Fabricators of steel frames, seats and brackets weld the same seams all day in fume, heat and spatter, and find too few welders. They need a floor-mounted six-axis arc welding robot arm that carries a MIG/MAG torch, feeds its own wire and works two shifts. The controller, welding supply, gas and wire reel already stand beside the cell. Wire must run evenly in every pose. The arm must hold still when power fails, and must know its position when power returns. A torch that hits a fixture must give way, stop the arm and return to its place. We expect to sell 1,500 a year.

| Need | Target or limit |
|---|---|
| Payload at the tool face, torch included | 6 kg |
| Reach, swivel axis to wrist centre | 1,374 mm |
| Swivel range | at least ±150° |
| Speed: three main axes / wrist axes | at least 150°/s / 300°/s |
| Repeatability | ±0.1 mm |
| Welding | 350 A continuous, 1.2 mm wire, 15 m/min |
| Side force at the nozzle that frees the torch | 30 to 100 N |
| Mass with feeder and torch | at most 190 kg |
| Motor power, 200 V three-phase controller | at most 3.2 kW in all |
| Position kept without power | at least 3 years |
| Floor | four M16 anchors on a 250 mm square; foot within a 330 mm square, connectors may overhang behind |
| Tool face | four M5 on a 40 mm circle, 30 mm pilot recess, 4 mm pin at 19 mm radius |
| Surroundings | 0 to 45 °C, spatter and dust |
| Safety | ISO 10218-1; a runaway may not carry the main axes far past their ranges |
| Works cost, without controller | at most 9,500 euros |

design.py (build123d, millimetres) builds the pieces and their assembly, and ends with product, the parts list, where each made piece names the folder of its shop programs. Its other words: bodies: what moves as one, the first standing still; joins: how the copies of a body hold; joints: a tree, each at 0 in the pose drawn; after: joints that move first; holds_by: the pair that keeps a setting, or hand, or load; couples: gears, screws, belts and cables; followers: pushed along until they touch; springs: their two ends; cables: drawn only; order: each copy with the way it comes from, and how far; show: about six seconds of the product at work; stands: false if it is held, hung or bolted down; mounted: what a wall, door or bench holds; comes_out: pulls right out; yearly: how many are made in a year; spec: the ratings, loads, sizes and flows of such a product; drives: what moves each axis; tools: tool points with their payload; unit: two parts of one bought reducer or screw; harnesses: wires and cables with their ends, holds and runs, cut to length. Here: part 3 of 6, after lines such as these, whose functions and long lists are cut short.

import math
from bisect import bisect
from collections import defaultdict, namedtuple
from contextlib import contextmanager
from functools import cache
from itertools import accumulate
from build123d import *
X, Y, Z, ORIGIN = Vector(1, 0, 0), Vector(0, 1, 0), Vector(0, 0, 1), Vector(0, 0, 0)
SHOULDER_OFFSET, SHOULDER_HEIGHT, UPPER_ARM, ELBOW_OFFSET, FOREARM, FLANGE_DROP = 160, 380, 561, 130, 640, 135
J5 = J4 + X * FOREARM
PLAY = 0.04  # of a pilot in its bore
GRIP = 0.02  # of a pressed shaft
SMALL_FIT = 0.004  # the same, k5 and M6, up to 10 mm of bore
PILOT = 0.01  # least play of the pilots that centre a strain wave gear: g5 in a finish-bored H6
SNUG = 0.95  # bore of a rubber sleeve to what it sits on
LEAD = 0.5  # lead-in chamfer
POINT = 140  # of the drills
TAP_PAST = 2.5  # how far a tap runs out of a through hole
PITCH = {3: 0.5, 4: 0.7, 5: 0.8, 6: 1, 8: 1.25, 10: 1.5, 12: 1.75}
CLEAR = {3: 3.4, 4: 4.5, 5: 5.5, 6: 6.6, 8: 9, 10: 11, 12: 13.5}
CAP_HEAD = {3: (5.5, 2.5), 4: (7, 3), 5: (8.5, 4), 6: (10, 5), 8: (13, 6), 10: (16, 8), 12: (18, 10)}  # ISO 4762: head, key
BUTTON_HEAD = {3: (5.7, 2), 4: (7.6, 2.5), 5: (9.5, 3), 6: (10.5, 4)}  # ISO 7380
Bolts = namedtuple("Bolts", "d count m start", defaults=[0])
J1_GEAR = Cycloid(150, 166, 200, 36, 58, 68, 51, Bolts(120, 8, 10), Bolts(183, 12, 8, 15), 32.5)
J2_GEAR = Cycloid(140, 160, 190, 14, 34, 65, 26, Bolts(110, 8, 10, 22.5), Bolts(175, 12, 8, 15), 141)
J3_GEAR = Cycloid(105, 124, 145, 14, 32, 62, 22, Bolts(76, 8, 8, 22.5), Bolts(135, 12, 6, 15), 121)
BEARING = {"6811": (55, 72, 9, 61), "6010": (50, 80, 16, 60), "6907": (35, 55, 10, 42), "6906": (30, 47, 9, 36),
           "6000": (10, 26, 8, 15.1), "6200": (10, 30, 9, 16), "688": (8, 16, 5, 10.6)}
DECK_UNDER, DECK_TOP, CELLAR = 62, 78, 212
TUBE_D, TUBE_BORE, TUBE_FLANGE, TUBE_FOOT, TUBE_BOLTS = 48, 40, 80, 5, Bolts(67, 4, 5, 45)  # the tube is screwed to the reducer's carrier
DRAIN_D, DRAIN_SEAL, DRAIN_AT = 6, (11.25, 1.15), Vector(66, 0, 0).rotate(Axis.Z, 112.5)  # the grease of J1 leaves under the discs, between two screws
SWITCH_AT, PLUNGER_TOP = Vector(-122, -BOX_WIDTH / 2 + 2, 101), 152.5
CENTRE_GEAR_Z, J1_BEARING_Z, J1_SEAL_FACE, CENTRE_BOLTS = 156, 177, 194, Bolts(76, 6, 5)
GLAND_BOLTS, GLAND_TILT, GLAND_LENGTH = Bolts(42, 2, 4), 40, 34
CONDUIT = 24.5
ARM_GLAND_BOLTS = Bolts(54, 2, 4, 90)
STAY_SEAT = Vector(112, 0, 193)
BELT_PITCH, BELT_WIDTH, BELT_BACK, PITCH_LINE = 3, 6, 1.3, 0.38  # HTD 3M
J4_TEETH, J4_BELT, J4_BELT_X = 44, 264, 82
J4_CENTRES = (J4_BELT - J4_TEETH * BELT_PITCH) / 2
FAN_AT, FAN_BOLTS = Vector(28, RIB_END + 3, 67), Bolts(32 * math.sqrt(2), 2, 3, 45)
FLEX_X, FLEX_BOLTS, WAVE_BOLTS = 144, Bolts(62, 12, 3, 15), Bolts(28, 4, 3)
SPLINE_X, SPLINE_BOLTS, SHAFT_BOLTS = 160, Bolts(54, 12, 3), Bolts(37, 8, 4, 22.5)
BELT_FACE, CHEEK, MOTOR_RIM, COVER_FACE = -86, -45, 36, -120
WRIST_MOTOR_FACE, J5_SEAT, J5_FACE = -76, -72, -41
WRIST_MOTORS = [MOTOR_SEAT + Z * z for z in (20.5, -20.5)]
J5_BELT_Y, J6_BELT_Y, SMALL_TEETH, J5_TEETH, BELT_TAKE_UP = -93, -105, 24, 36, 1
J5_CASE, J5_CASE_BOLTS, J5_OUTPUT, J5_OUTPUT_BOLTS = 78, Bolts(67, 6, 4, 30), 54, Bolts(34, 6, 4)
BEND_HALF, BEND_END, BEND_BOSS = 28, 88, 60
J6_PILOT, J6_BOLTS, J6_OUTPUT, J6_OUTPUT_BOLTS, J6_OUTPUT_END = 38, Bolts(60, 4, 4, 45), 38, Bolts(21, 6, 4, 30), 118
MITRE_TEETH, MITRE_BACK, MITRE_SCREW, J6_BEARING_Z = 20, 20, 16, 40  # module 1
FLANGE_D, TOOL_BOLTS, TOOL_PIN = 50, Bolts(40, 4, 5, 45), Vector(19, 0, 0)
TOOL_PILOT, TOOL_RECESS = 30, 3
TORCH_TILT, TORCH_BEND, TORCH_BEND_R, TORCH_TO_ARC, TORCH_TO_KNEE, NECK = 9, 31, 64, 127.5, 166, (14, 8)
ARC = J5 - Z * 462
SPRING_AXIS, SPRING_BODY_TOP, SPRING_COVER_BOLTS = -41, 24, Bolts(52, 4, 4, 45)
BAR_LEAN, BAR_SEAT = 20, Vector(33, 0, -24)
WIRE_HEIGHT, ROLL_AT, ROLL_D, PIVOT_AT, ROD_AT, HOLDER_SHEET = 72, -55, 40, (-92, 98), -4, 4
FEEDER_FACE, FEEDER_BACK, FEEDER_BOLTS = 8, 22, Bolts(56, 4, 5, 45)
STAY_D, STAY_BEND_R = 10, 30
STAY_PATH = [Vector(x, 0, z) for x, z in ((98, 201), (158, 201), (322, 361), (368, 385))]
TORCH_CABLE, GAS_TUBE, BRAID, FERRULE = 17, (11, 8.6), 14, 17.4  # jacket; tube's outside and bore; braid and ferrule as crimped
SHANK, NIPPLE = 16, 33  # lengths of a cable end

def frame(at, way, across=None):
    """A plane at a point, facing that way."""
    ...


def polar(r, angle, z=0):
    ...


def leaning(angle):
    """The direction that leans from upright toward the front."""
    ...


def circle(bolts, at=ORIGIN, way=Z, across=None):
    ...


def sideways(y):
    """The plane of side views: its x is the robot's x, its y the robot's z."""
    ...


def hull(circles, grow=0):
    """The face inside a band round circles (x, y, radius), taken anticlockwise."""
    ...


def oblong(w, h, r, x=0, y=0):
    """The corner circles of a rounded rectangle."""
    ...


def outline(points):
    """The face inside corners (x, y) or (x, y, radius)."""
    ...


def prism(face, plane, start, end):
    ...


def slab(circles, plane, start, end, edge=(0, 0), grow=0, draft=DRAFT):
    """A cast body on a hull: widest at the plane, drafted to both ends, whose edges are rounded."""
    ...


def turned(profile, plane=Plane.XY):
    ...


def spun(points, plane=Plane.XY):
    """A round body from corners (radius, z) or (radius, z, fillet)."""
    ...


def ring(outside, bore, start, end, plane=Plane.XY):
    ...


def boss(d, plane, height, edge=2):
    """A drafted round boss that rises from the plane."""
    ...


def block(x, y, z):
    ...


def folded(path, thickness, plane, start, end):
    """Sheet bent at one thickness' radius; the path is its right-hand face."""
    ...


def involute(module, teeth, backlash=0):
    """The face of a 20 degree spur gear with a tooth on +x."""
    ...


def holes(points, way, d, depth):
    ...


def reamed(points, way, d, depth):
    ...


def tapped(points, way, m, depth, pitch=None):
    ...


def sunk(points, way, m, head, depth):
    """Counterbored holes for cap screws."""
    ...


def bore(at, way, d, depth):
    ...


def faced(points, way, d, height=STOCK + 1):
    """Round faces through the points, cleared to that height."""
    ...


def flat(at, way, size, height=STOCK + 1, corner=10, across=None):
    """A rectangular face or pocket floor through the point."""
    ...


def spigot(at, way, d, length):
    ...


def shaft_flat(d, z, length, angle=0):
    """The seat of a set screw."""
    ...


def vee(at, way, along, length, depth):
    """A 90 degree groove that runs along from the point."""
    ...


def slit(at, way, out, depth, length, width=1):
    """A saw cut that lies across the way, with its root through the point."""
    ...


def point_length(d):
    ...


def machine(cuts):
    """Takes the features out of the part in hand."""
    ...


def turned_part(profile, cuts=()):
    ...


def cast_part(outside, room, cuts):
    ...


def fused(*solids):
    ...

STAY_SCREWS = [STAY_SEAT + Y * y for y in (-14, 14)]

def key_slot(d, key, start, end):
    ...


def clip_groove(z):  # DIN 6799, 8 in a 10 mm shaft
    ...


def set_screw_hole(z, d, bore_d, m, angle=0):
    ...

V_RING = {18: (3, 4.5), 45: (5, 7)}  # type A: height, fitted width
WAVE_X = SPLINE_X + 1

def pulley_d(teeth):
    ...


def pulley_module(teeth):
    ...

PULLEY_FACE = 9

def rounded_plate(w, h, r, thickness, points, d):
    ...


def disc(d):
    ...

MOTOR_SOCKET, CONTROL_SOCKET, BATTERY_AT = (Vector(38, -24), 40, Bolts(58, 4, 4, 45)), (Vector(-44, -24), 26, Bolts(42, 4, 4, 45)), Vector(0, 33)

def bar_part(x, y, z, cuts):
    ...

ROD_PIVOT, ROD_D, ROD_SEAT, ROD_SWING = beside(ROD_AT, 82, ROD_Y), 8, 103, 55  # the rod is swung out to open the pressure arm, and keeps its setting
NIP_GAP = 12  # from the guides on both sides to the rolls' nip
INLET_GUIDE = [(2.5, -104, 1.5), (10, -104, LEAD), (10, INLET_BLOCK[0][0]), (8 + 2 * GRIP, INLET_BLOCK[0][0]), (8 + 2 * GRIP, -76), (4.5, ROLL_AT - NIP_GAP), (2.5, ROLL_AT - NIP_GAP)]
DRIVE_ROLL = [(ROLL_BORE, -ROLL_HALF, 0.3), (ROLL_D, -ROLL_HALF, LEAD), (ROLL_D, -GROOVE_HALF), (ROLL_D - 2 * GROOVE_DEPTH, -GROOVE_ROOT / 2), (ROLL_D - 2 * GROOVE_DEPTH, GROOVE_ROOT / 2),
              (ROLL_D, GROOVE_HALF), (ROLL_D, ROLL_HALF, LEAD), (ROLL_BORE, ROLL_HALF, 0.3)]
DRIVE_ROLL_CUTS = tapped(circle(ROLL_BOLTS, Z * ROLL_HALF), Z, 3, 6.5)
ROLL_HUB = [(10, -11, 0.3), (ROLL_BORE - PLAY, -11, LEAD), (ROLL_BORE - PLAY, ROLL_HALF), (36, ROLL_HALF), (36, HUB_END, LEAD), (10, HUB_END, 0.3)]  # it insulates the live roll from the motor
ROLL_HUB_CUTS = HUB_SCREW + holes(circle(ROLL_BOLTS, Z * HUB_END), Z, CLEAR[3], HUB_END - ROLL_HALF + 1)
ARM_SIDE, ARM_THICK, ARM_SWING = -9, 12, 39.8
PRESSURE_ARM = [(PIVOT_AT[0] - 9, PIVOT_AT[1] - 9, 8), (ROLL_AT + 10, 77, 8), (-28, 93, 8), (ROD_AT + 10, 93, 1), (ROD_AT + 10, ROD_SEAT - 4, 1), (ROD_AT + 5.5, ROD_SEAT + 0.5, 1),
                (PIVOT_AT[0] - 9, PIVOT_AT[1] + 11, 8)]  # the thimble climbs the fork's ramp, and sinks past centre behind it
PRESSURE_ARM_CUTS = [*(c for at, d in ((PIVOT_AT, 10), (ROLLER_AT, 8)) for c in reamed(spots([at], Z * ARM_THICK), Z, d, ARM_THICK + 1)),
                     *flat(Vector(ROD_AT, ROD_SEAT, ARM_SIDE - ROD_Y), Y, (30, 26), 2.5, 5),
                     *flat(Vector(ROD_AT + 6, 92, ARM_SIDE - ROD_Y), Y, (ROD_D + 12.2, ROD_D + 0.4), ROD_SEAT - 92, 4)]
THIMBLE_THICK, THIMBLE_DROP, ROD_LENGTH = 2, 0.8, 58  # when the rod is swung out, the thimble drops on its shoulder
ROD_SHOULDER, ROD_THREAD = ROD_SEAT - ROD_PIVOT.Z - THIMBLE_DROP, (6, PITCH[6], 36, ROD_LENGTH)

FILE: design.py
TENSION_ROD = [(0, -4.5), (ROD_D, -4.5, 1), (ROD_D, ROD_SHOULDER), (6, ROD_SHOULDER), (6, ROD_LENGTH, 0.7), (0, ROD_LENGTH)]
TENSION_ROD_CUTS = holes([Y * ROD_D / 2], Y, 4.1, ROD_D + 1)
THIMBLE = [(6.2, 0), (16, 0, LEAD), (16, THIMBLE_THICK), (8.4, THIMBLE_THICK), (8.4, THIMBLE_THICK + 9, 0.3), (6.2, THIMBLE_THICK + 9)]
PIVOT_CLIPS = (-1.2, 43.2)
PIVOT_PIN = [(0, -4), (10 - PLAY, -4, LEAD), (10 - PLAY, PIVOT_CLIPS[0]), *clip_groove(PIVOT_CLIPS[0]), (10 + 2 * GRIP, 1), (10 + 2 * GRIP, 14), (14, 14), (14, FEEDER_BACK - ARM_SIDE - 0.2),
             (10 - PLAY, FEEDER_BACK - ARM_SIDE - 0.2), (10 - PLAY, PIVOT_CLIPS[1]), *clip_groove(PIVOT_CLIPS[1]), (10 - PLAY, 47, LEAD), (0, 47)]
ROLLER_PIN = [(0, -7), (14, -7, LEAD), (14, -4.5), (10 + SMALL_FIT, -4.5), (10 + SMALL_FIT, 4.5), *clip_groove(4.5), (10 - PLAY, -ARM_SIDE), (8 + 2 * GRIP, -ARM_SIDE),
              (8 + 2 * GRIP, ARM_THICK - ARM_SIDE, LEAD), (0, ARM_THICK - ARM_SIDE)]
PRESSURE_SPRING, KNOB_LENGTH = (12, 1.6, 23), 26  # outside, wire, fitted length
KNOB = [(0, 0), (18, 0, 1), (18, KNOB_LENGTH, 3), (0, KNOB_LENGTH)]
KNOB_CUTS = tapped([ORIGIN], -Z, 6, 18)


def nipple(z):
    """From a shoulder on: the shank that the braid is crimped on, then barbs for the gas tube."""
    barb, root, start = GAS_TUBE[1] + 0.6, GAS_TUBE[1] - 0.2, z + SHANK
    grooves = [p for at in (start + 4, start + 9) for p in ((barb, at), (root, at), (root, at + 2.5), (barb, at + 2.5))]
    return [(GAS_TUBE[0], z), (GAS_TUBE[0], start), (barb, start), *grooves, (barb, z + NIPPLE - 4), (root - 0.2, z + NIPPLE)]


PLUG_END, PLUG_BORE, PLUG_COLLAR, PLUG_NIPPLE, GAS_PORT = -22, 6, 27, 35, Vector(11.5, 0, 14)
PLUG_TOP, BOOT_END = PLUG_NIPPLE + NIPPLE, 246
TORCH_PLUG = [(PLUG_BORE, PLUG_END), (12 - PLAY, PLUG_END, LEAD), (12 - PLAY, 8), (25, 8), (25, PLUG_COLLAR, LEAD), (21, PLUG_COLLAR), (21, PLUG_NIPPLE, LEAD), *nipple(PLUG_NIPPLE), (PLUG_BORE, PLUG_TOP)]
TORCH_PLUG_CUTS = [*tapped([Z * PLUG_END], -Z, 8, 11, 1), *faced([GAS_PORT], X, 11, 2), *tapped([GAS_PORT], X, 5, 8)]
RED_SLEEVE = [(25 * SNUG, 0), (35, 0), (32, 84, 2), (25 * SNUG, 84)]
FEEDER_BOOT = [(d, z - PLUG_COLLAR) for d, z in ((21 * SNUG, PLUG_COLLAR), (25, PLUG_COLLAR), (25, 106), (24.5, 166), (20, BOOT_END), (TORCH_CABLE, BOOT_END),
                                                 (TORCH_CABLE, PLUG_NIPPLE + 0.5), (21 * SNUG, PLUG_NIPPLE + 0.5))]


def make_inlet_guide():
    return turned_part(INLET_GUIDE)


def make_drive_roll():
    return turned_part(DRIVE_ROLL, DRIVE_ROLL_CUTS)


def make_roll_hub():
    return turned_part(ROLL_HUB, ROLL_HUB_CUTS)


def make_tension_rod():
    return turned_part(TENSION_ROD, TENSION_ROD_CUTS)


def make_thimble():
    return turned_part(THIMBLE)


def make_pressure_arm():
    with BuildPart() as part:
        with BuildSketch():
            add(outline(PRESSURE_ARM))
        extrude(amount=ARM_THICK)
        machine(PRESSURE_ARM_CUTS)
    return part.part


def make_pivot_pin():
    return turned_part(PIVOT_PIN)


def make_roller_pin():
    return turned_part(ROLLER_PIN)


def coil(outside, wire, length):
    return fused(ring(outside, outside - 2 * wire, 0, length))


def make_pressure_spring():
    return coil(*PRESSURE_SPRING)


def make_pressure_knob():
    return turned_part(KNOB, KNOB_CUTS)


def make_torch_plug():
    return turned_part(TORCH_PLUG, TORCH_PLUG_CUTS)


def make_red_sleeve():
    return turned_part(RED_SLEEVE)


def make_feeder_boot():
    return turned_part(FEEDER_BOOT)


# ---------------------------------------------------------------- stay

FOOT_THICK = 20
STAY_FOOT, STAY_PIN, STAY_GRUB = ((-16, 16), (-20, 20), (0, FOOT_THICK)), Vector(-8, 0, FOOT_THICK), Vector(7, 0, FOOT_THICK)
STAY_FOOT_CUTS = [*reamed([STAY_PIN], Z, 4, FOOT_THICK + 1), *holes([Vector(16, 0, 8)], X, STAY_D + 0.2, 33), *holes([p - STAY_SEAT + Z * FOOT_THICK for p in STAY_SCREWS], Z, CLEAR[5], FOOT_THICK + 1),
                  *tapped([STAY_GRUB], Z, 5, 7 + TAP_PAST)]
STAY_CUTS = holes([Vector((STAY_SEAT + STAY_PIN - STAY_PATH[0]).X, 0, STAY_D / 2)], Z, 4.1, STAY_D + 1)  # the pin keeps the stay from turning
STAY_WAY = (STAY_PATH[-1] - STAY_PATH[-2]).normalized()
CLAMP_LENGTH, CLAMP_RISE, CLAMP_OUTLINE = 34, 21, [(0, 0, 11), (0, 21, 16)]
CLAMP_BORE = 26  # the torch plug passes through it
CABLE_CLAMP_CUTS = tapped([Vector(0, -11, z) for z in (9, 25)], -Y, 5, 6 + TAP_PAST)


def make_stay_foot():
    return bar_part(*STAY_FOOT, STAY_FOOT_CUTS)


def bent_rod(points, radius, cuts, d, bore_d=0):
    with BuildPart() as part:
        with BuildLine():
            FilletPolyline(*points, radius=radius)
        with BuildSketch(frame(points[0], points[1] - points[0])):
            Circle(d / 2)
            if bore_d:
                Circle(bore_d / 2, mode=Mode.SUBTRACT)
        sweep()
        machine(cuts)
    return part.part


def make_stay():
    return bent_rod([p - STAY_PATH[0] for p in STAY_PATH], STAY_BEND_R, STAY_CUTS, STAY_D)


def cable_clamp_face():
    return hull(CLAMP_OUTLINE) - disc(STAY_D + 0.2) - Pos(0, CLAMP_RISE) * disc(CLAMP_BORE)


def make_cable_clamp():
    with BuildPart() as part:
        with BuildSketch():
            add(cable_clamp_face())
        extrude(amount=CLAMP_LENGTH)
        machine(CABLE_CLAMP_CUTS)
    return part.part


# ---------------------------------------------------------------- torch holder, from the flange's middle; torch, from its clamp

FLANGE = J5 - Z * FLANGE_DROP
KNEE = ARC + leaning(TORCH_TILT + TORCH_BEND) * TORCH_TO_ARC
TORCH = frame(KNEE + leaning(TORCH_TILT) * TORCH_TO_KNEE, leaning(TORCH_TILT), leaning(90 + TORCH_TILT))
BAR_UP, BAR_OUT, BAR = leaning(BAR_LEAN), leaning(90 + BAR_LEAN), (8, 22)
BAR_FOOT = -17  # where the bar begins, along the bracket's face
BAR_SCREWS, BAR_PINS = [BAR_SEAT - BAR_UP * 3 + Y * y for y in (-5.5, 5.5)], [BAR_SEAT + BAR_UP * s for s in (-12, 6)]  # the pins take the twist of a crash
STEM_TOP, STEM_FLATS, STEM_PLAY, STEM_SUNK, BRACKET_THICK = 52, 11, 0.07, 2, 16  # the stem's flats sit in a slot of the bar
STEM_SEAT = TORCH.from_local_coords((SPRING_AXIS, 0, STEM_TOP)) - FLANGE
BRACKET_SPIGOT, BRACKET_BOSS, BRACKET_FOOT = TOOL_RECESS - 0.5, Vector(25, 0, -19), 36
HOLDER_BRACKET_CUTS = [*faced([Z * BRACKET_SPIGOT], Z, 40, 2), *spigot(Z * BRACKET_SPIGOT, Z, TOOL_PILOT - GRIP, BRACKET_SPIGOT),
                       *sunk(circle(TOOL_BOLTS, Z * -BRACKET_FOOT), -Z, 5, BRACKET_FOOT - 8, BRACKET_FOOT + 1), *reamed([TOOL_PIN], Z, 4.02, 4),
                       *flat(BAR_SEAT - BAR_UP * 3, BAR_OUT, (BAR[1] + 14, 44), 2), *tapped(BAR_SCREWS, BAR_OUT, 5, 10), *reamed(BAR_PINS, BAR_OUT, 4, 6)]


@cache
def holder_bracket_outside():
    face, half = BAR_SEAT + BAR_OUT, BAR[1] / 2
    nose = [(12, -4), (31, -4, 4), *[(p.X, p.Z) for p in (face + BAR_UP * 12, face + BAR_UP * BAR_FOOT)], (14, -32, 4)]
    with BuildPart() as part:
        add(spun([(0, -BRACKET_THICK), (27, -BRACKET_THICK, 1.5), (27, 1), (16, 1), (16, BRACKET_SPIGOT + 1), (0, BRACKET_SPIGOT + 1)]))
        add(prism(outline(nose), sideways(0), -half, half))
        add(spun([(0, -half - 1), (8, -half - 1, 0.8), (8, half + 1, 0.8), (0, half + 1)], frame(BRACKET_BOSS, Y)))
        add([boss(7, frame(BRACKET_BOSS + way * (half + 2), -way), 3.5, 1) for way in (Y, -Y)], mode=Mode.SUBTRACT)
    return part.part


def make_holder_bracket():
    return cast_part(holder_bracket_outside(), None, HOLDER_BRACKET_CUTS)


def holder_bar_path():
    start = BAR_SEAT + BAR_OUT * BAR[0] + BAR_UP * BAR_FOOT
    return [start, start + BAR_UP * ((STEM_SEAT - start).dot(TORCH.z_dir) / BAR_UP.dot(TORCH.z_dir)), STEM_SEAT + TORCH.x_dir * 17]


HOLDER_BAR_CUTS = [*holes([p + BAR_OUT * BAR[0] for p in BAR_SCREWS], BAR_OUT, CLEAR[5], BAR[0] + 1), *reamed(BAR_PINS, -BAR_OUT, 4.01, BAR[0] + 1),
                   *holes([STEM_SEAT + TORCH.z_dir * BAR[0]], TORCH.z_dir, CLEAR[6], BAR[0] + 1),
                   *flat(STEM_SEAT + TORCH.z_dir * STEM_SUNK, -TORCH.z_dir, (18, STEM_FLATS), STEM_SUNK, 4, TORCH.x_dir)]


def holder_bar_blank():
    return folded([(p.X, p.Z) for p in holder_bar_path()], BAR[0], sideways(0), -BAR[1] / 2, BAR[1] / 2)


def make_holder_bar():
    with BuildPart() as part:
        add(holder_bar_blank())
        machine(HOLDER_BAR_CUTS)
    return part.part


# The spring holds three balls of the cover in the V-grooves of the stem's plate, so the torch comes back to one place only.
# 39 to 77 N at the tip, by its direction
SPRING_FLOOR, SPRING_BOTTOM, HOLDER_SPRING = -23, -30, (33, 5.5, 37.5)  # outside, wire, fitted length
SPRING_BODY_D, SPRING_FLANGE, SPRING_COVER, SPRING_CORE = 46, 6, 6, 31
SLEEVE_D, TORCH_BODY_D, SADDLE, CLAMP_SCREW_Y = 30, 25, (54, 28), 21
BALL, BALL_SUNK, BALLS = 8, 0.5, Bolts(32, 3, None)
PLATE_TOP, PLATE_UNDER, PLATE_D = SPRING_BODY_TOP - 1.5, SPRING_FLOOR + HOLDER_SPRING[2], 40
STEM_TAIL, STEM_END, VEE_DEPTH = PLATE_UNDER - 4, STEM_TOP + STEM_SUNK, PLATE_TOP - SPRING_BODY_TOP - BALL_SUNK + BALL / math.sqrt(2)
STEM = [(0, STEM_TAIL), (21.5, STEM_TAIL, 1), (21.5, PLATE_UNDER), (36, PLATE_UNDER), (PLATE_D, PLATE_TOP - 1), (PLATE_D, PLATE_TOP), (14, PLATE_TOP), (14, STEM_END, LEAD), (0, STEM_END)]
STEM_CUTS = [*tapped([Z * STEM_END], Z, 6, 16), *(c for p in circle(BALLS) for c in vee(p.normalized() * 13.5 + Z * PLATE_TOP, Z, p.normalized(), 12, VEE_DEPTH)),
             *(c for way in (Y, -Y) for c in flat(way * ((STEM_FLATS - STEM_PLAY) / 2 + 6) + Z * (STEM_TOP - 0.5), Z, (30, 12), STEM_SUNK + 0.5, 5))]
SPRING_TOP, TORCH_PIN = Vector(SPRING_AXIS, 0, SPRING_BODY_TOP), X * (-SLEEVE_D / 2)  # a ceramic pin keys the torch to its saddle
SPRING_BODY_CUTS = [*flat(SPRING_TOP, Z, (66, 66), 2), *(c for d, z in ((PLATE_D + 1, 6), (36, SPRING_FLOOR + 4), (HOLDER_SPRING[0] + 0.6, SPRING_FLOOR)) for c in bore(SPRING_TOP, Z, d, SPRING_BODY_TOP - z)),
                    *tapped(circle(SPRING_COVER_BOLTS, SPRING_TOP), Z, 4, SPRING_FLANGE + TAP_PAST), *tapped([Vector(SPRING_AXIS, 0, SPRING_BOTTOM)], -Z, 8, SPRING_FLOOR - SPRING_BOTTOM + TAP_PAST),
                    *tapped([Vector(-1, y, 0) for y in (-CLAMP_SCREW_Y, CLAMP_SCREW_Y)], X, 5, 11), *reamed([TORCH_PIN + X], X, 4, 6)]
BALL_SEAT = BALL_SUNK + BALL / 2 / math.sin(math.radians(POINT / 2)) - 1 - point_length(BALL - 0.25)  # each ball is pressed down on the drill's cone
SPRING_COVER_CUTS = reamed(circle(BALLS), -Z, BALL - GRIP, BALL_SEAT) + holes(circle(SPRING_COVER_BOLTS), -Z, CLEAR[4], SPRING_COVER + 0.5)
TORCH_CLAMP_CUTS = holes([Vector(14, y, 0) for y in (-CLAMP_SCREW_Y, CLAMP_SCREW_Y)], X, CLEAR[5], 14)
HOLDER_BOOT = [(22, 0), (28, 0), (26, 5), (20, 11), (17, 20), (14 * SNUG, 20), (14 * SNUG, 16), (16, 9.5), (21, 4)]


def make_stem():
    return turned_part(STEM, STEM_CUTS)


def make_holder_spring():
    return coil(*HOLDER_SPRING)


@cache
def spring_body_outside():
    r, seam, axis = SPRING_BODY_D / 2, -SADDLE[1] / 2, Plane((SPRING_AXIS, 0, 0))
    with BuildPart() as part:
        add(spun([(0, SPRING_BOTTOM), (r - 1.5, SPRING_BOTTOM, 11), (r - 1.5, seam), (r - 0.5, seam, 0.4), (r - 0.5, SPRING_BODY_TOP), (0, SPRING_BODY_TOP)], axis))
        add(prism(hull(oblong(SPRING_BODY_D, SPRING_BODY_D, 5, SPRING_AXIS)), Plane.XY, SPRING_BODY_TOP - SPRING_FLANGE, SPRING_BODY_TOP + 1))
        add(prism(outline([(-33, -19), (-17, -SADDLE[0] / 2, 3), (-1, -SADDLE[0] / 2), (-1, SADDLE[0] / 2), (-17, SADDLE[0] / 2, 3), (-33, 19)]), Plane.XY, seam + 0.5, SADDLE[1] / 2))
        add(ring(SLEEVE_D, 0, -20, 20), mode=Mode.SUBTRACT)
    return part.part


def spring_body_room(past=1):
    return ring(SPRING_CORE, 0, SPRING_FLOOR + 1, SPRING_BODY_TOP + past, Plane((SPRING_AXIS, 0, 0)))


def make_spring_body():
    return cast_part(spring_body_outside(), spring_body_room(), SPRING_BODY_CUTS)


def spring_cover_blank():
    with BuildPart() as part:
        with BuildSketch():
            RectangleRounded(SPRING_BODY_D, SPRING_BODY_D, 5)
            Circle(9.5, mode=Mode.SUBTRACT)
        extrude(amount=SPRING_COVER)
    return part.part


def make_spring_cover():
    return cast_part(spring_cover_blank(), None, SPRING_COVER_CUTS)


def make_holder_boot():
    return turned_part(HOLDER_BOOT)


def torch_clamp_face():
    half = SADDLE[0] / 2
    return outline([(1, -half), (14, -half, 1), (14, -15.5), (22, -10, 4), (22, 10, 4), (14, 15.5), (14, half, 1), (1, half)]) - disc(SLEEVE_D)


def make_torch_clamp():
    with BuildPart() as part:
        with BuildSketch():
            add(torch_clamp_face())
        extrude(amount=SADDLE[1] / 2, both=True)
        machine(TORCH_CLAMP_CUTS)
    return part.part


NECK_TOP, NECK_PAST_KNEE, TORCH_NIPPLE, TORCH_BORE = -12, 40, 32, 7
TORCH_TOP = TORCH_NIPPLE + NIPPLE
JAW_END, JAW_ROOT, JAW_D, COVER_TOP, NUT_SEAT, NUT_TOP = -40, -20, 30, -14.5, 36, 56
# The nut touches nothing live: it screws onto the insulator
BOOT_SEAT, NUT_LIP, BOOT_BEAD = 46, 20.5, 7.2
NUT_THREAD = (24, 1.5, NUT_SEAT + 3, BOOT_SEAT)
INSULATOR = [(TORCH_BODY_D, JAW_ROOT + 2, LEAD), (SLEEVE_D, JAW_ROOT + 2, LEAD), (SLEEVE_D, 14), (34, 14), (34, NUT_SEAT, 2), (NUT_THREAD[0], NUT_SEAT), (NUT_THREAD[0], BOOT_SEAT, 0.8),
             (18, BOOT_SEAT), (18, TORCH_NIPPLE + 0.5), (TORCH_BODY_D, TORCH_NIPPLE + 0.5)]
INSULATOR_CUTS = reamed([TORCH_PIN], -X, 4.02, 3.5)
# The neck is keyed, and two jaws of the body clamp it all round; it seals on its end
NECK_SEAT, NECK_SEAL, NECK_SLEEVE = NECK[0] + 0.06, (11.25, 1.15), 16
NECK_KEY, JAW_SCREWS = Vector(5.5, 0, NECK_TOP - 3.5), [Vector(x, 4, JAW_END + 5.5) for x in (-10.25, 10.25)]
TORCH_BODY = [(NECK_SEAT, JAW_END, LEAD), (JAW_D, JAW_END, LEAD), (JAW_D, JAW_END + 11), (20, JAW_END + 11), (20, JAW_ROOT), (28, JAW_ROOT), (28, JAW_ROOT + 2), (TORCH_BODY_D + 2 * GRIP, JAW_ROOT + 2),
              (TORCH_BODY_D + 2 * GRIP, TORCH_NIPPLE, 1), *nipple(TORCH_NIPPLE), (TORCH_BORE, TORCH_TOP),
              (TORCH_BORE, NECK_TOP + NECK_SEAL[1]), (NECK_SEAL[0], NECK_TOP + NECK_SEAL[1]), (NECK_SEAL[0], NECK_TOP), (NECK_SEAT, NECK_TOP)]
TORCH_BODY_CUTS = [*(c for p in JAW_SCREWS for c in flat(p, Y, (8.2, 8.2), 10, 4) + holes([p], Y, CLEAR[4], 4) + tapped([p - Y * 4], Y, 4, 9.5)),
                   *slit(Z * JAW_ROOT, Y, -Z, JAW_ROOT - JAW_END, JAW_D + 2), *reamed([Vector(TORCH_BODY_D / 2 + GRIP, 0, NECK_KEY.Z)], X, 4, 7), *reamed([X * (-TORCH_BODY_D / 2 - GRIP)], -X, 4.02, 3)]
TORCH_NUT = [(NUT_THREAD[0] + 1, NUT_SEAT), (29.5, NUT_SEAT, 1), (29.5, NUT_TOP, 1), (NUT_LIP, NUT_TOP, LEAD), (NUT_LIP, NUT_THREAD[2]), (NUT_THREAD[0] + 1, NUT_THREAD[2])]
TORCH_NUT_CUTS = [*tapped([Z * NUT_SEAT], -Z, NUT_THREAD[0], 12.3, NUT_THREAD[1]), *(c for p in circle(Bolts(32.4, 12, None), Z * (NUT_SEAT + 5)) for c in flat(p, Z, (5.2, 5.2), 15, 2.5))]
NECK_COVER = [(JAW_D * SNUG, 0), (33, 0), (33, 8), (36.5, 9.5), (35, 26), (22, 36.5), (NECK_SLEEVE + 0.2, 36.5), (NECK_SLEEVE + 0.2, COVER_TOP - JAW_END), (JAW_D * SNUG, COVER_TOP - JAW_END)]
TORCH_BOOT = [(d, z - BOOT_SEAT) for d, z in ((TORCH_CABLE, BOOT_SEAT), (22.5, BOOT_SEAT), (22.5, BOOT_SEAT + BOOT_BEAD), (NUT_LIP, BOOT_SEAT + BOOT_BEAD), (NUT_LIP, NUT_TOP),
                                              (29, NUT_TOP), (27, NUT_TOP + 70), (20, NUT_TOP + 140), (TORCH_CABLE, NUT_TOP + 140))]
NECK_PATH = [Z * NECK_TOP, Z * -TORCH_TO_KNEE, Z * -TORCH_TO_KNEE - leaning(TORCH_BEND) * NECK_PAST_KNEE]
TIP = frame(TORCH.from_local_coords(NECK_PATH[-1]), -leaning(TORCH_TILT + TORCH_BEND))
# Tip body, bush and nozzle screw into each other with fine threads (diameter, pitch, from, to)
NECK_THREAD, BUSH_THREAD, NOZZLE_THREAD, GAS_HOLES_Z, TIP_NOSE = (10, 1, -12, -1), (12, 1, 9.5, 18), (16, 1, 19.5, 28.5), 35, 10.5
NOZZLE_SEAT, BUSH_END = 18, 30
NECK_CUTS = [*tapped([NECK_PATH[-1]], -leaning(TORCH_BEND), NECK_THREAD[0], 14, 1), *flat(NECK_KEY + Z, X, (4.01, 9), 2, 1.5)]
TIP_BODY = [(5, -12, LEAD), (NECK_THREAD[0], -12, 0.7), (NECK_THREAD[0], -2), (8.6, -2), (8.6, 0), (NECK[0], 0), (NECK[0], 8), (BUSH_THREAD[0], 8), (BUSH_THREAD[0], BUSH_THREAD[3] - 0.75), (TIP_NOSE, BUSH_THREAD[3]),
            (TIP_NOSE, GAS_HOLES_Z - 1.25), (8, GAS_HOLES_Z - 1.25), (8, GAS_HOLES_Z + 1.25), (TIP_NOSE, GAS_HOLES_Z + 1.25), (TIP_NOSE, 48, LEAD), (5, 48)]
GAS_HOLES = [c for way in (X, Y) for c in holes([way * 6.5 + Z * GAS_HOLES_Z], way, 2, 14)]
TIP_BODY_CUTS = [*tapped([Z * 48], Z, 6, 9), *GAS_HOLES, *(c for way in (X, -X) for c in flat(way * 6 + Z * 4, way, (24, 8.6), 1.5, 4))]  # flats for a 12 mm spanner
NOZZLE = [(NOZZLE_THREAD[0] + 0.4, NOZZLE_SEAT), (20, NOZZLE_SEAT), (20, 64), (18, 77), (14, 77), (14, NOZZLE_SEAT + 2), (NOZZLE_THREAD[0] + 0.4, NOZZLE_SEAT + 2)]
NOZZLE_CUTS = tapped([Z * NOZZLE_SEAT], -Z, NOZZLE_THREAD[0], 11, 1)


def make_torch_insulator():
    return turned_part(INSULATOR, INSULATOR_CUTS)


def make_torch_body():
    return turned_part(TORCH_BODY, TORCH_BODY_CUTS)


def make_torch_nut():
    return turned_part(TORCH_NUT, TORCH_NUT_CUTS)


def make_neck_cover():
    return turned_part(NECK_COVER)


def make_torch_boot():
    return turned_part(TORCH_BOOT)


def make_torch_neck():
    return bent_rod(NECK_PATH, TORCH_BEND_R, NECK_CUTS, *NECK)


def make_tip_body():
    return turned_part(TIP_BODY, TIP_BODY_CUTS)


def make_nozzle():
    return turned_part(NOZZLE, NOZZLE_CUTS)


# ---------------------------------------------------------------- bought: fasteners, bearings, seals

def socketed(profile, key, top, depth):
    with BuildPart() as part:
        add(turned(profile))
        with BuildSketch(Plane.XY.offset(top)):
            RegularPolygon(key / 2, 6, major_radius=False)
        extrude(amount=-depth, mode=Mode.SUBTRACT)
    return part.part


@cache
def make_cap_screw(m, length):  # ISO 4762
    head, key = CAP_HEAD[m]
    return socketed([(0, -length), (m, -length, 0.1 * m), (m, 0), (head, 0), (head, m, 0.1 * m), (0, m)], key, m, 0.55 * m)


@cache
def make_button_screw(m, length):  # ISO 7380
    head, key = BUTTON_HEAD[m]
    return socketed([(0, -length), (m, -length, 0.1 * m), (m, 0), (head, 0), (head, 0.1 * m), (0.85 * head, 0.3 * m), (0.5 * head, 0.55 * m), (0, 0.55 * m)], key, 0.55 * m, 0.33 * m)


@cache
def make_set_screw(m, length):  # ISO 4026
    return socketed([(0, -length), (m, -length, 0.12 * m), (m, 0), (0, 0)], m / 2, 0, 0.4 * length)


@cache
def make_dowel(length=10):  # ISO 2338
    return turned_part([(0, 0), (4, 0, 0.3), (4, length, 0.3), (0, length)])


@cache
def make_standoff():
    return fused(ring(4.2, 3, 0, 8))


@cache
def make_ball():
    return fused(Solid.make_sphere(BALL / 2))


def make_e_clip():  # DIN 6799
    return fused(ring(16, 8, 0, 1) - block((0, 9), (-3.3, 3.3), (-1, 2)))


def make_snap_ring(shaft):  # DIN 471
    return fused(ring(shaft + 5, shaft - 1.4, 0, 1.5) - block((0, shaft), (-1.5, 1.5), (-1, 2)))


def make_locknut():  # KM10
    return fused(turned([(50, 0), (70, 0, 3), (70, 11), (50, 11)]).cut(*[Rot(0, 0, a) * block((32.5, 36), (-3, 3), (-1, 12)) for a in range(0, 360, 90)]))


def make_lock_washer():
    return fused(ring(61, 50.2, 0, 1.25), block((22.5, 26), (-3, 3), (0, 1.25)), block((-34, -30), (-2.5, 2.5), (0, 1.25)), block((-34, -32.75), (-2.5, 2.5), (-4, 1)))


@cache
def make_eyebolt():  # DIN 580 M12
    return fused(turned([(0, -20.5), (12, -20.5, 1), (12, 0), (30, 0), (26, 9), (0, 9)]), Solid.make_torus(21, 6, frame(Z * 28, Y)))


@cache
def make_inner_ring(kind):
    d, _, width, track = BEARING[kind]
    return turned_part([(d, 0, 0.3), (track, 0), (track, width), (d, width, 0.3)])


@cache
def make_outer_ring(kind):
    d, outside, width, track = BEARING[kind]
    land = outside - (track - d)
    return turned_part([(track + 0.06, 0.3), (land, 0.3), (land, 0), (outside, 0, 0.3), (outside, width, 0.3), (land, width), (land, width - 0.3), (track + 0.06, width - 0.3)])


def make_o_ring(bore_d, cord):
    return fused(Solid.make_torus((bore_d + cord) / 2, cord / 2))


def make_lip_seal(shaft, outside, width):  # its lip looks toward +z
    lip, rim, heel = shaft - 0.1 * width, outside + 0.2, shaft + 0.15 * width
    hollow = [(shaft + 0.8 * (outside - shaft), width), (shaft + 0.8 * (outside - shaft), 0.3 * width), (shaft + 0.3 * (outside - shaft), 0.3 * width), (shaft + 0.3 * (outside - shaft), 0.9 * width)]
    return turned_part([(heel, 0), (rim, 0, 0.3), (rim, width), *hollow, (heel, 0.9 * width), (lip, 0.7 * width), (heel, 0.4 * width)])


def make_v_ring(shaft):
    d, (height, width) = shaft - 1, V_RING[shaft]
    rim = d + 2 * height
    return turned_part([(d, 0), (rim, 0), (rim, width / 2), (d + height, 0.57 * width), (rim + 1, 0.9 * width), (rim, width), (d, 0.65 * width)])


# ---------------------------------------------------------------- bought: servo motors, from the mounting face, shaft along +z

PLUG = {"Mini-Fit 2x3": (13.8, 9.6, 9), "Micro-Fit 2x3": (9.9, 6.9, 6), "JST PHD 2x4": (9.8, 5, 4.5), "JST XH 2": (7.3, 5.7, 5), "Micro-Fit 2x4": (12.9, 6.9, 6)}


def socket(kind, at, out, row):
    w, h, deep = PLUG[kind]
    return frame(at, out, row) * block((-w / 2 - 0.2, w / 2 + 0.2), (-h / 2 - 0.2, h / 2 + 0.2), (-deep - 0.2, 1))


def servo_length(s):
    return s.stator + s.brake + s.cap


def servo_sockets(s):
    """The power and the resolver socket: kind, mouth, way out, row."""
    if s.key:
        z = s.cap / 2 - servo_length(s)
        return ("Mini-Fit 2x3", Vector(28, -7, z), X, Y), ("JST PHD 2x4", Vector(28, 10, z), X, Y)
    return ("Micro-Fit 2x3", Vector(0, -6, -servo_length(s)), -Z, X), ("JST PHD 2x4", Vector(0, 6, -servo_length(s)), -Z, X)


def servo_cuts(s):
    return holes(circle(s.bolts), Z, CLEAR[s.bolts.m], s.flange + 1) if s.key else tapped(circle(s.bolts), Z, s.bolts.m, s.flange)


@cache
def make_servo_stator(s):
    with BuildPart() as part:
        with BuildSketch():
            RectangleRounded(s.square, s.square, 0.08 * s.square)
        extrude(amount=-s.stator)
        with BuildSketch(Plane.XY.offset(-s.flange)):
            with PolarLocations(s.bolts.d / 2 + s.square / 4 - s.bolts.m - 0.5, 4, 45):
                Circle(s.square / 4)
        extrude(amount=-s.stator, mode=Mode.SUBTRACT)  # flutes for the screws
        add(turned([(0, 0), (s.pilot - PLAY, 0), (s.pilot - PLAY, 3, LEAD), (0, 3)]))
        add(turned([(0, 4), (s.shaft_d + 0.04, 4), (s.shaft_d + 0.04, -12), (s.square / 2 + 1, -12), (s.square / 2 + 1, 10 - s.stator),
                    (s.shaft_d + 0.04, 10 - s.stator), (s.shaft_d + 0.04, -s.stator - 1), (0, -s.stator - 1)]), mode=Mode.SUBTRACT)
        machine(servo_cuts(s))
    return part.part


@cache
def make_servo_rotor(s):
    d, disc_at, pack = s.shaft_d - GRIP, -s.stator - s.brake / 2, s.square / 2
    with BuildPart() as part:
        add(turned([(0, s.shaft), (d, s.shaft, LEAD), (d, -12.2), (pack, -12.2), (pack, 10.2 - s.stator), (d, 10.2 - s.stator), (d, disc_at + 2), (0.6 * s.square, disc_at + 2),
                    (0.6 * s.square, disc_at - 2), (d, disc_at - 2), (d, 12 - servo_length(s)), (0, 12 - servo_length(s))]))
        if s.key:
            add(block((d / 2 - 3, d / 2 + 0.4 * s.key), (PLAY / 2 - s.key / 2, s.key / 2 - PLAY / 2), (9, s.shaft - 3)))
        else:
            add(block((SHAFT_FLAT, d), (-d, d), (6, s.shaft + 1)), mode=Mode.SUBTRACT)
    return part.part


@cache
def make_servo_brake(s):
    middle, d = -s.stator - s.brake / 2, s.shaft_d + 1
    return turned_part([(d, -s.stator), (0.85 * s.square, -s.stator), (0.85 * s.square, -s.stator - s.brake, 1), (d, -s.stator - s.brake), (d, middle - 2.2),
                        (0.6 * s.square + 1, middle - 2.2), (0.6 * s.square + 1, middle + 2.2), (d, middle + 2.2)])


@cache
def make_servo_resolver(s):
    end, d = -servo_length(s), 48 if s.key else 32
    with BuildPart() as part:
        add(turned([(0, end), (d, end, 1.5), (d, end + s.cap), (s.shaft_d + 1, end + s.cap), (s.shaft_d + 1, end + 11), (0, end + 11)]))
        if s.key:
            add(block((14, 28), (-17, 17), (end + 4, end + s.cap - 4)))
        add([socket(*plug) for plug in servo_sockets(s)], mode=Mode.SUBTRACT)
    return part.part


SHAFT_FLAT = 3.5

# ---------------------------------------------------------------- bought: reducers

SEAL = {J1_GEAR: (152.07, 2.62), J2_GEAR: (154, 3.5), J3_GEAR: (120.5, 2)}  # O-rings: bore, cord
FACE_SEALS = {J1_GEAR: [], J2_GEAR: [47.5], J3_GEAR: [47.5, 89.5]}  # bores of 2 mm O-rings; the first keeps the grease from the screws


def seal_z(g):
    return g.length - SEAL[g][1] / 4 if g is J1_GEAR else g.flange_to + 8


def carrier_cuts(g):
    cuts = tapped(circle(g.carrier_bolts), -Z, g.carrier_bolts.m, 2 * g.carrier_bolts.m)
    if g is J1_GEAR:
        cuts += [*tapped(circle(TUBE_BOLTS), -Z, 5, 12), *bore(DRAIN_AT, -Z, *DRAIN_SEAL), *holes([DRAIN_AT], -Z, DRAIN_D, g.length)]
    return cuts


def make_cycloid_case(g):
    """The pin ring with the outer races of the main bearings."""
    d, inside, (ring_bore, cord) = g.case - PLAY, g.carrier + 0.06, SEAL[g]
    end_wall = [] if g is J1_GEAR else [(g.bore, g.length), (g.bore, g.length - 3.9)]
    with BuildPart() as part:
        add(turned([(inside, 6), (d, 6, 1), (d, g.flange_from), (g.flange, g.flange_from, 1), (g.flange, g.flange_to, 1), (d, g.flange_to), (d, g.length, 1),
                    *end_wall, (g.carrier - 7.94, g.length - (3.9 if end_wall else 0)), (g.carrier - 7.94, g.length - 16), (inside, g.length - 16)]))
        if g is J1_GEAR:
            add(ring(ring_bore + 2.7 * cord, ring_bore, g.length - 0.75 * cord, g.length), mode=Mode.SUBTRACT)
        else:
            add(ring(g.case + 1, g.case - 1.6 * cord, seal_z(g) - 0.68 * cord, seal_z(g) + 0.68 * cord), mode=Mode.SUBTRACT)
        machine(holes(circle(g.case_bolts, Z * g.flange_to), Z, CLEAR[g.case_bolts.m], g.flange_to - g.flange_from))
    return part.part


def make_cycloid_carrier(g):
    """The output shaft, which holds the cranks and the two cycloid discs."""
    d, room = g.carrier - PLAY, [(90.06, g.length - 4), (90.06, 40), (g.bore, 40)] if g is J1_GEAR else [(g.bore, g.length - 4), (g.bore, 12), (38, 12)]
    with BuildPart() as part:
        add(turned([(room[-1][0], 0), (d, 0, 1), (d, g.length - 16.1), (g.carrier - 8, g.length - 16.1), (g.carrier - 8, g.length - 4), *room]))
        for seal in FACE_SEALS[g]:
            add(ring(seal + 5.5, seal, 0, 1.5), mode=Mode.SUBTRACT)
        machine(carrier_cuts(g))
    return part.part

J1_INPUT_TOP = CENTRE_GEAR_Z - DECK_TOP
J1_INPUT_CUTS = tapped(circle(CENTRE_BOLTS, Z * J1_INPUT_TOP), Z, 5, 10)


def make_j1_reducer_input():
    return turned_part([(50, 40.1), (90, 40.1), (90, J1_INPUT_TOP, 1), (60, J1_INPUT_TOP, LEAD), (60, J1_INPUT_TOP - 4), (50, J1_INPUT_TOP - 4)], J1_INPUT_CUTS)


def input_gear_cuts(s):
    return set_screw_hole(s.shaft / 2, s.shaft_d + 13, s.shaft_d, 5, 90)


def make_input_gear(g, s, wall):
    """From the motor's face; its teeth at the far end mesh the spur gears of the cranks."""
    end, d = wall + g.length - 1, s.shaft_d + GRIP
    with BuildPart() as part:
        add(turned([(d, 5, LEAD), (s.shaft_d + 13, 5, LEAD), (s.shaft_d + 13, wall + 10, 2), (g.bore - 5, wall + 10), (g.bore - 5, end - 14), (g.bore - 0.06, end - 14),
                    (g.bore - 0.06, end, 1), (0, end), (0, s.shaft), (d, s.shaft)]))
        add(key_slot(s.shaft_d, s.key, 4, s.shaft), mode=Mode.SUBTRACT)
        machine(input_gear_cuts(s))
    return part.part


FLEX_CUP = 44


def make_j4_flexspline():
    return turned_part([(FLEX_CUP - 1, FLEX_X), (80 - PILOT, FLEX_X, LEAD), (80 - PILOT, FLEX_X + 4), (FLEX_CUP, FLEX_X + 4), (FLEX_CUP, SPLINE_X + 10), (FLEX_CUP - 1, SPLINE_X + 10)],
                       holes(circle(FLEX_BOLTS, Z * (FLEX_X + 4)), Z, CLEAR[3], 5))


def make_j4_wave_generator():
    return turned_part([(23, WAVE_X, 0.3), (FLEX_CUP - 1.06, WAVE_X, LEAD), (FLEX_CUP - 1.06, WAVE_X + 8), (36, WAVE_X + 8), (36, WAVE_X + 4), (23, WAVE_X + 4)],
                       holes(circle(WAVE_BOLTS, Z * (WAVE_X + 4)), Z, CLEAR[3], 5))


def make_j4_circular_spline():
    return turned_part([(FLEX_CUP + 0.06, SPLINE_X, LEAD), (60 - PILOT, SPLINE_X), (60 - PILOT, SPLINE_X + 10, LEAD), (FLEX_CUP + 0.06, SPLINE_X + 10)],
                       holes(circle(SPLINE_BOLTS, Z * SPLINE_X), -Z, CLEAR[3], 11))


# The J5 unit lies along its own z from the wrist centre.
J5_CASE_CUTS = tapped(circle(J5_CASE_BOLTS, Z * -J5_SEAT), Z, 4, 9)
J5_OUTPUT_CUTS = tapped(circle(J5_OUTPUT_BOLTS, Z * -J5_FACE), -Z, 4, 11)
J5_INPUT_END = 5 - J5_BELT_Y


def make_j5_reducer_case():
    return turned_part([(J5_OUTPUT + 0.06, 1 - CHEEK), (J5_CASE - PLAY, 1 - CHEEK), (J5_CASE - PLAY, -J5_SEAT, LEAD), (20.04, -J5_SEAT), (20.04, -J5_SEAT - 5),
                        (44.06, -J5_SEAT - 5), (44.06, 12.1 - CHEEK), (J5_OUTPUT + 0.06, 12.1 - CHEEK)], J5_CASE_CUTS)


def make_j5_reducer_output():
    return turned_part([(20.04, -J5_FACE), (J5_OUTPUT - PLAY, -J5_FACE, LEAD), (J5_OUTPUT - PLAY, 12 - CHEEK), (44, 12 - CHEEK), (44, -J5_SEAT - 5.5),
                        (42.06, -J5_SEAT - 5.5), (42.06, 13 - CHEEK), (20.04, 13 - CHEEK)], J5_OUTPUT_CUTS)


def make_j5_reducer_input():
    d = 20 - GRIP
    return turned_part([(12, 2 - J5_FACE), (d, 2 - J5_FACE), (d, 14 - CHEEK), (42, 14 - CHEEK), (42, -J5_SEAT - 5.1), (d, -J5_SEAT - 5.1), (d, J5_INPUT_END, 0.3),
                        (16 - SMALL_FIT, J5_INPUT_END, 0.3), (16 - SMALL_FIT, J5_INPUT_END - 5), (14, J5_INPUT_END - 5), (12, J5_INPUT_END - 7)],
                       [c for angle in (0, 90) for c in shaft_flat(d, -J5_BELT_Y, 6, angle)])


# The J6 unit lies along its own z from the end of the bend body.
J6_OUTPUT_CUTS = tapped(circle(J6_OUTPUT_BOLTS, Z * (J6_OUTPUT_END - BEND_END)), Z, 4, 9)


def make_j6_reducer_case():
    with BuildPart() as part:
        with BuildSketch():
            RectangleRounded(2 * BEND_HALF - 2, 2 * BEND_HALF - 2, 6)
        extrude(amount=7)
        add(turned([(0, -3), (J6_PILOT - PLAY, -3, LEAD), (J6_PILOT - PLAY, 1), (FLANGE_D, 1), (FLANGE_D, 24.5, LEAD), (0, 24.5)]))
        add(turned([(0, -4), (16.04, -4), (16.04, 3), (J6_OUTPUT + 0.06, 3), (J6_OUTPUT + 0.06, 25), (0, 25)]), mode=Mode.SUBTRACT)
        machine(holes(circle(J6_BOLTS), -Z, CLEAR[4], 7))
    return part.part


def make_j6_reducer_output():
    end = J6_OUTPUT_END - BEND_END
    return turned_part([(0, 13), (34.06, 13), (34.06, 3.1), (J6_OUTPUT - PLAY, 3.1), (J6_OUTPUT - PLAY, end, LEAD), (0, end)], J6_OUTPUT_CUTS)


def make_j6_reducer_input():
    with BuildPart() as part:
        add(turned([(8, -4, 0.3), (16, -4), (16, 3.1), (34, 3.1), (34, 12.9), (8, 12.9)]))
        add(block((3.02, 5), (-3.5, 3.5), (-3, 12)))  # flat in the bore
    return part.part


@cache
def make_mitre_gear():
    """Module 1, from the apex of its cone."""
    r, step = MITRE_TEETH / 2, 360 / MITRE_TEETH
    flank = [(0.838, 5.9), (0.93, 5.2), (1, 3.9), (1.152, 1.1)]  # slope from the axis, half the tooth in degrees
    points = [(s, k * step + side * half) for k in range(MITRE_TEETH) for side in (-1, 1) for s, half in flank[::-side]]
    with BuildPart() as part:
        add(Solid.make_loft([Wire.make_polygon([polar(s * z, a, z) for s, a in points]) for z in (0.55 * r, 1.2 * r)], ruled=True))
        add(spun([(0, 7.7), (6, 7.7), (8, 5.7), (12, 8), (8.5, 11.5), (0, 11.5)]), mode=Mode.INTERSECT)
        add(ring(16, 0, 11, MITRE_BACK))
        add(ring(8, 0, 5, MITRE_BACK), mode=Mode.SUBTRACT)
        machine(MITRE_CUTS)
    return part.part


MITRE_CUTS = set_screw_hole(MITRE_SCREW, 16, 8, 4)
MOTOR_PULLEY_CUTS = set_screw_hole(10, 16, 8, 4)


def motor_pulley(teeth):
    """Flanged, with the middle of its teeth at z = 0."""
    d, half = pulley_d(teeth), PULLEY_FACE / 2 - 0.5
    with BuildPart() as part:
        add(prism(involute(pulley_module(teeth), teeth), Plane.XY, -half, half))
        add([ring(d + 4, 0, z, z + 1) for z in (-half - 1, half)])
        add(ring(16, 0, half, 14))
        add(ring(8, 0, -6, 18), mode=Mode.SUBTRACT)
        machine(MOTOR_PULLEY_CUTS)
    return part.part


def make_j4_motor_pulley():
    return motor_pulley(J4_TEETH)


@cache
def make_wrist_motor_pulley():
    return motor_pulley(SMALL_TEETH)


WRIST_CENTRES = math.hypot(WRIST_MOTORS[0].X, WRIST_MOTORS[0].Z)
BELTS = {"J4": (J4_TEETH, J4_TEETH, J4_CENTRES), "J5": (J5_TEETH, SMALL_TEETH, WRIST_CENTRES), "J6": (SMALL_TEETH, SMALL_TEETH, WRIST_CENTRES)}


def make_belt(driven, driver, centres):
    wheels = [(0, 0, pulley_d(driven) / 2), (centres, 0, pulley_d(driver) / 2)]
    with BuildPart() as part:
        with BuildSketch():
            add(hull(wheels, BELT_BACK))
            add(hull(wheels), mode=Mode.SUBTRACT)
        extrude(amount=BELT_WIDTH / 2, both=True)
    return part.part


# ---------------------------------------------------------------- bought: electrics and fittings

def panel_socket(d, bolts):
    with BuildPart() as part:
        with BuildSketch():
            RectangleRounded(d + 12, d + 12, 4)
        extrude(amount=4)
        add(turned([(0, -14), (d, -14, 1), (d, 22, 1), (d - 5, 22), (d - 5, 8), (0, 8)]))
        machine(tapped(circle(bolts), -Z, 4, 4))
    return part.part


def make_motor_socket():
    return panel_socket(*MOTOR_SOCKET[1:])


def make_control_socket():
    return panel_socket(*CONTROL_SOCKET[1:])


CELLS = [Vector(15.5 * k, -12.5, 9.25) for k in (-2.5, -1.5, -0.5, 0.5, 1.5, 2.5)]
BATTERY_CUTS = tapped([X * x for x in (-56, 56)], -Z, 4, 7)
BATTERY_SOCKET = ("JST XH 2", Vector(55, 16, 12), Y, X)


def make_battery_case():
    with BuildPart() as part:
        with BuildSketch():
            RectangleRounded(122, 32, 3)
        extrude(amount=16)
        add([ring(14.5, 0, 0, 25, frame(at, Y)) for at in CELLS], mode=Mode.SUBTRACT)
        add([block((at.X - 6.9, at.X + 6.9), (at.Y, at.Y + 25), (at.Z, 17)) for at in CELLS], mode=Mode.SUBTRACT)
        add(socket(*BATTERY_SOCKET), mode=Mode.SUBTRACT)
        machine(BATTERY_CUTS)
    return part.part


@cache
def make_cell():  # ER14250
    return turned_part([(0, 0), (14.5, 0, 0.4), (14.5, 24, 0.4), (4.5, 24), (4.5, 25), (0, 25)])


def make_limit_switch():
    with BuildPart() as part:
        add(prism(hull(oblong(32, 42, 3, 0, -1)), Plane.XY, 0, 18))
        top = PLUNGER_TOP - SWITCH_AT.Z
        add(spun([(0, 19), (6, 19), (6, top - 9), (3.5, top - 9), (3.5, top, 3), (0, top)], frame(Z * 9, Y)))
        machine(holes([Vector(x, 0, 18) for x in (-10, 10)], Z, CLEAR[4], 19))
    return part.part


def make_fan():
    with BuildPart() as part:
        with BuildSketch():
            RectangleRounded(40, 40, 3)
            Circle(18.5, mode=Mode.SUBTRACT)
            Circle(10)
            with PolarLocations(14, 5):
                Rectangle(10, 4, rotation=20)
        extrude(amount=10)
        machine(FAN_CUTS)
    return part.part


FAN_CUTS = holes(circle(FAN_BOLTS, Z * 10), Z, CLEAR[3], 11)


@cache
def make_cable_bush():
    return turned_part([(8.6, -8, 1), (25.1, -8, 1), (25.1, 0), (15.1, 0), (15.1, 8, 1), (8.6, 8, 1)])


def make_grommet():
    return turned_part([(10, 0), (20.6, 0), (20.6, HOLDER_SHEET), (25, HOLDER_SHEET), (25, HOLDER_SHEET + 2, LEAD), (10, HOLDER_SHEET + 2, LEAD)])


def make_clamp_liner():
    return turned_part([(TORCH_CABLE, 0), (CLAMP_BORE + 1, 0), (CLAMP_BORE + 1, CLAMP_LENGTH), (TORCH_CABLE, CLAMP_LENGTH)])


def make_conduit_gland():
    return turned_part([(CONDUIT + 0.4, 0), (52, 0), (52, 4, 1), (33.5, 4), (33.5, 16, 1), (CONDUIT + 0.4, 16, 1)], holes(circle(GLAND_BOLTS, Z * 4), Z, CLEAR[4], 5))


def make_conduit_elbow():
    axis = frame(ORIGIN, leaning(GLAND_TILT))
    with BuildPart() as part:
        add(turned([(0, -30), (36, -30), (36, GLAND_LENGTH, 1.5), (0, GLAND_LENGTH)], axis))
        split(bisect_by=Plane.XY.offset(1))
        add(turned([(0, 0), (66, 0), (66, 4, 1), (0, 4)]))
        add(ring(CONDUIT + 0.4, 0, -30, GLAND_LENGTH + 1, axis), mode=Mode.SUBTRACT)
        machine(holes(circle(ARM_GLAND_BOLTS, Z * 4), Z, CLEAR[4], 5))
    return part.part


WELD_LINE = 17  # 120 mm2 for 350 A without end
CLIP_BORE, CLIP_BAND, CLIP_LINER = 22, 1.2, 30  # a rubber liner with bell mouths keeps the steel off the line
CLIP_LOOP = Vector(0, 19, CLIP_BORE / 2 + CLIP_BAND)
LUG, WASHER = 3, 2  # thickness of a cable lug for 120 mm2 and M8, and of its spring washer


@cache
def make_cable_clip():
    with BuildPart() as part:
        add(ring(CLIP_BORE + 2 * CLIP_BAND, 0, -7, 7, frame(CLIP_LOOP, X)))
        add(block((-7, 7), (-7, CLIP_LOOP.Y - 2), (0, 2 * CLIP_BAND)))
        add(ring(CLIP_BORE, 0, -8, 8, frame(CLIP_LOOP, X)), mode=Mode.SUBTRACT)
        machine(holes([Z * 3], Z, CLEAR[5], 4))
    return part.part


@cache
def make_clip_liner():
    half = [(WELD_LINE, 7), (WELD_LINE + 0.8, 11), (WELD_LINE + 4, CLIP_LINER / 2), (CLIP_BORE + 2, CLIP_LINER / 2), (CLIP_BORE + 2, 7.2), (CLIP_BORE + 0.4, 7.2)]
    return turned_part([*half, *((d, -z) for d, z in half[::-1])])


TERMINAL_FOOT, TERMINAL_FACE, TERMINAL_WAYS = (62, 24), Z * 18, [X - Y / 2, -X]  # the lug of the supply goes on the same stud, on top of that of the line
STUD = (8, PITCH[8], TERMINAL_FACE.Z, TERMINAL_FACE.Z + 18)


def make_welding_terminal():
    with BuildPart() as part:
        add(prism(hull(oblong(*TERMINAL_FOOT, 5)), Plane.XY, 0, 5))
        add(prism(hull(oblong(26, 24, 3)), Plane.XY, 5, TERMINAL_FACE.Z))
        add(turned([(0, STUD[2]), (8, STUD[2]), (8, STUD[3], 0.8), (0, STUD[3])]))
        machine(holes([Vector(x, 0, 5) for x in (-24, 24)], Z, CLEAR[5], 6))
    return part.part


def make_spring_washer():  # DIN 6796, pressed flat
    return fused(ring(18, 8.4, 0, WASHER))


def make_terminal_cover():
    foot, top = oblong(*TERMINAL_FOOT, 5), STUD[3] + 5
    with BuildPart() as part:
        add(slab(foot, Plane.XY, 0, top + 2.5, (0, 5), grow=4, draft=0))
        add(prism(hull(foot, -0.3), Plane.XY, 0, 5), mode=Mode.SUBTRACT)
        add(slab(foot, Plane.XY, 5, top, (0, 2.5), grow=1.5, draft=0), mode=Mode.SUBTRACT)
        add([prism(hull(oblong(WELD_LINE + 7, 24, 8, 0, 8)), frame(TERMINAL_FACE, way, Z.cross(way)), 0, 50) for way in TERMINAL_WAYS], mode=Mode.SUBTRACT)
    return part.part


def make_cable_gland():
    with BuildPart() as part:
        add(turned([(4.2, -8), (12, -8, 1), (12, 5.5), (16.7, 5.5), (16.7, 16), (12, 22), (4.2, 22)]))
        with BuildSketch():
            RegularPolygon(7.5, 6, major_radius=False)
            Circle(2.1, mode=Mode.SUBTRACT)
        extrude(amount=3.5)
    return part.part


@cache
def make_vent_filter():
    return rounded_plate(34, 34, 3, 5, (), 0)


FEED_MOTOR_CUTS = tapped(circle(FEEDER_BOLTS), Z, 5, 10)
FEED_SOCKET = ("Micro-Fit 2x4", Vector(-44, 0, -15), -X, Y)


def make_feed_motor():
    """Spur gear case, flat motor and encoder, from the mounting face."""
    with BuildPart() as part:
        with BuildSketch():
            RectangleRounded(62, 62, 8)
            with Locations((-36, 0)):
                Rectangle(16, 22)
        extrude(amount=-28)
        add(turned([(0, -28), (92, -28, 3), (92, -56, 6), (38, -56), (38, -70, 2), (0, -70)], Plane((-16, 4, 0))))
        add(ring(24 - PLAY, 0, 0, 4))
        add([ring(10.04, 0, -22, 5), ring(40.2, 0, -22, -15), socket(*FEED_SOCKET)], mode=Mode.SUBTRACT)
        machine(FEED_MOTOR_CUTS)
    return part.part


def make_feed_motor_shaft():
    return fused(turned([(0, -21.9), (40, -21.9), (40, -15.1), (10 - GRIP, -15.1), (10 - GRIP, 37, LEAD), (0, 37)]) - block((4.5, 6), (-5, 5), (16, 38)))


VALVE_CUTS = tapped([X * x for x in (-9, 9)], -Z, 4, 7)
VALVE_SOCKET = ("JST XH 2", Vector(0, -13, 32), -Y, X)


def make_gas_valve():
    with BuildPart() as part:
        add(prism(hull(oblong(30, 26, 3)), Plane.XY, 0, 44))
        add(ring(12, 0, -22, 22, frame(Z * 17, Y)))
        add([ring(6, 0, y, y + 9, frame(Z * 17, Y)) for y in (-23, 14)] + [socket(*VALVE_SOCKET)], mode=Mode.SUBTRACT)
        machine(VALVE_CUTS)
    return part.part


def make_wire_union():
    return turned_part([(4, -12), (12, -12, 1), (12, 0), (20, 0), (20, 16, 2), (14, 16), (14, 26, 1), (8, 26), (8, 8), (4, 8)])


def make_gas_inlet():
    return turned_part([(6, -14), (12, -14, 1), (12, 0), (18, 0), (18, 6, 1), (8, 6), (8, 14), (9.5, 14), (7.5, 24), (4, 24), (4, -5), (6, -5)])


LINER, LINER_SEAL, FITTING_LENGTH = (3.4, 1.6), -5, 17


def make_wire_liner():  # its nipple is a funnel for the wire, and shuts the gas off from the feeder
    stem, root, nose = PLUG_BORE - 0.2, PLUG_BORE - 2.4, ROLL_AT + NIP_GAP
    return turned_part([(LINER[1], nose + 4), (4.2, nose), (4.8, nose), (7, -34), (7, -28), (11, -28, LEAD), (11, PLUG_END), (8, PLUG_END), (8, PLUG_END + 9, LEAD), (stem, PLUG_END + 9), (stem, LINER_SEAL - 1),
                        (root, LINER_SEAL - 1), (root, LINER_SEAL + 1), (stem, LINER_SEAL + 1), (stem, -2, LEAD), (LINER[0], -2), (LINER[0], PLUG_TOP), (LINER[1], PLUG_TOP)])
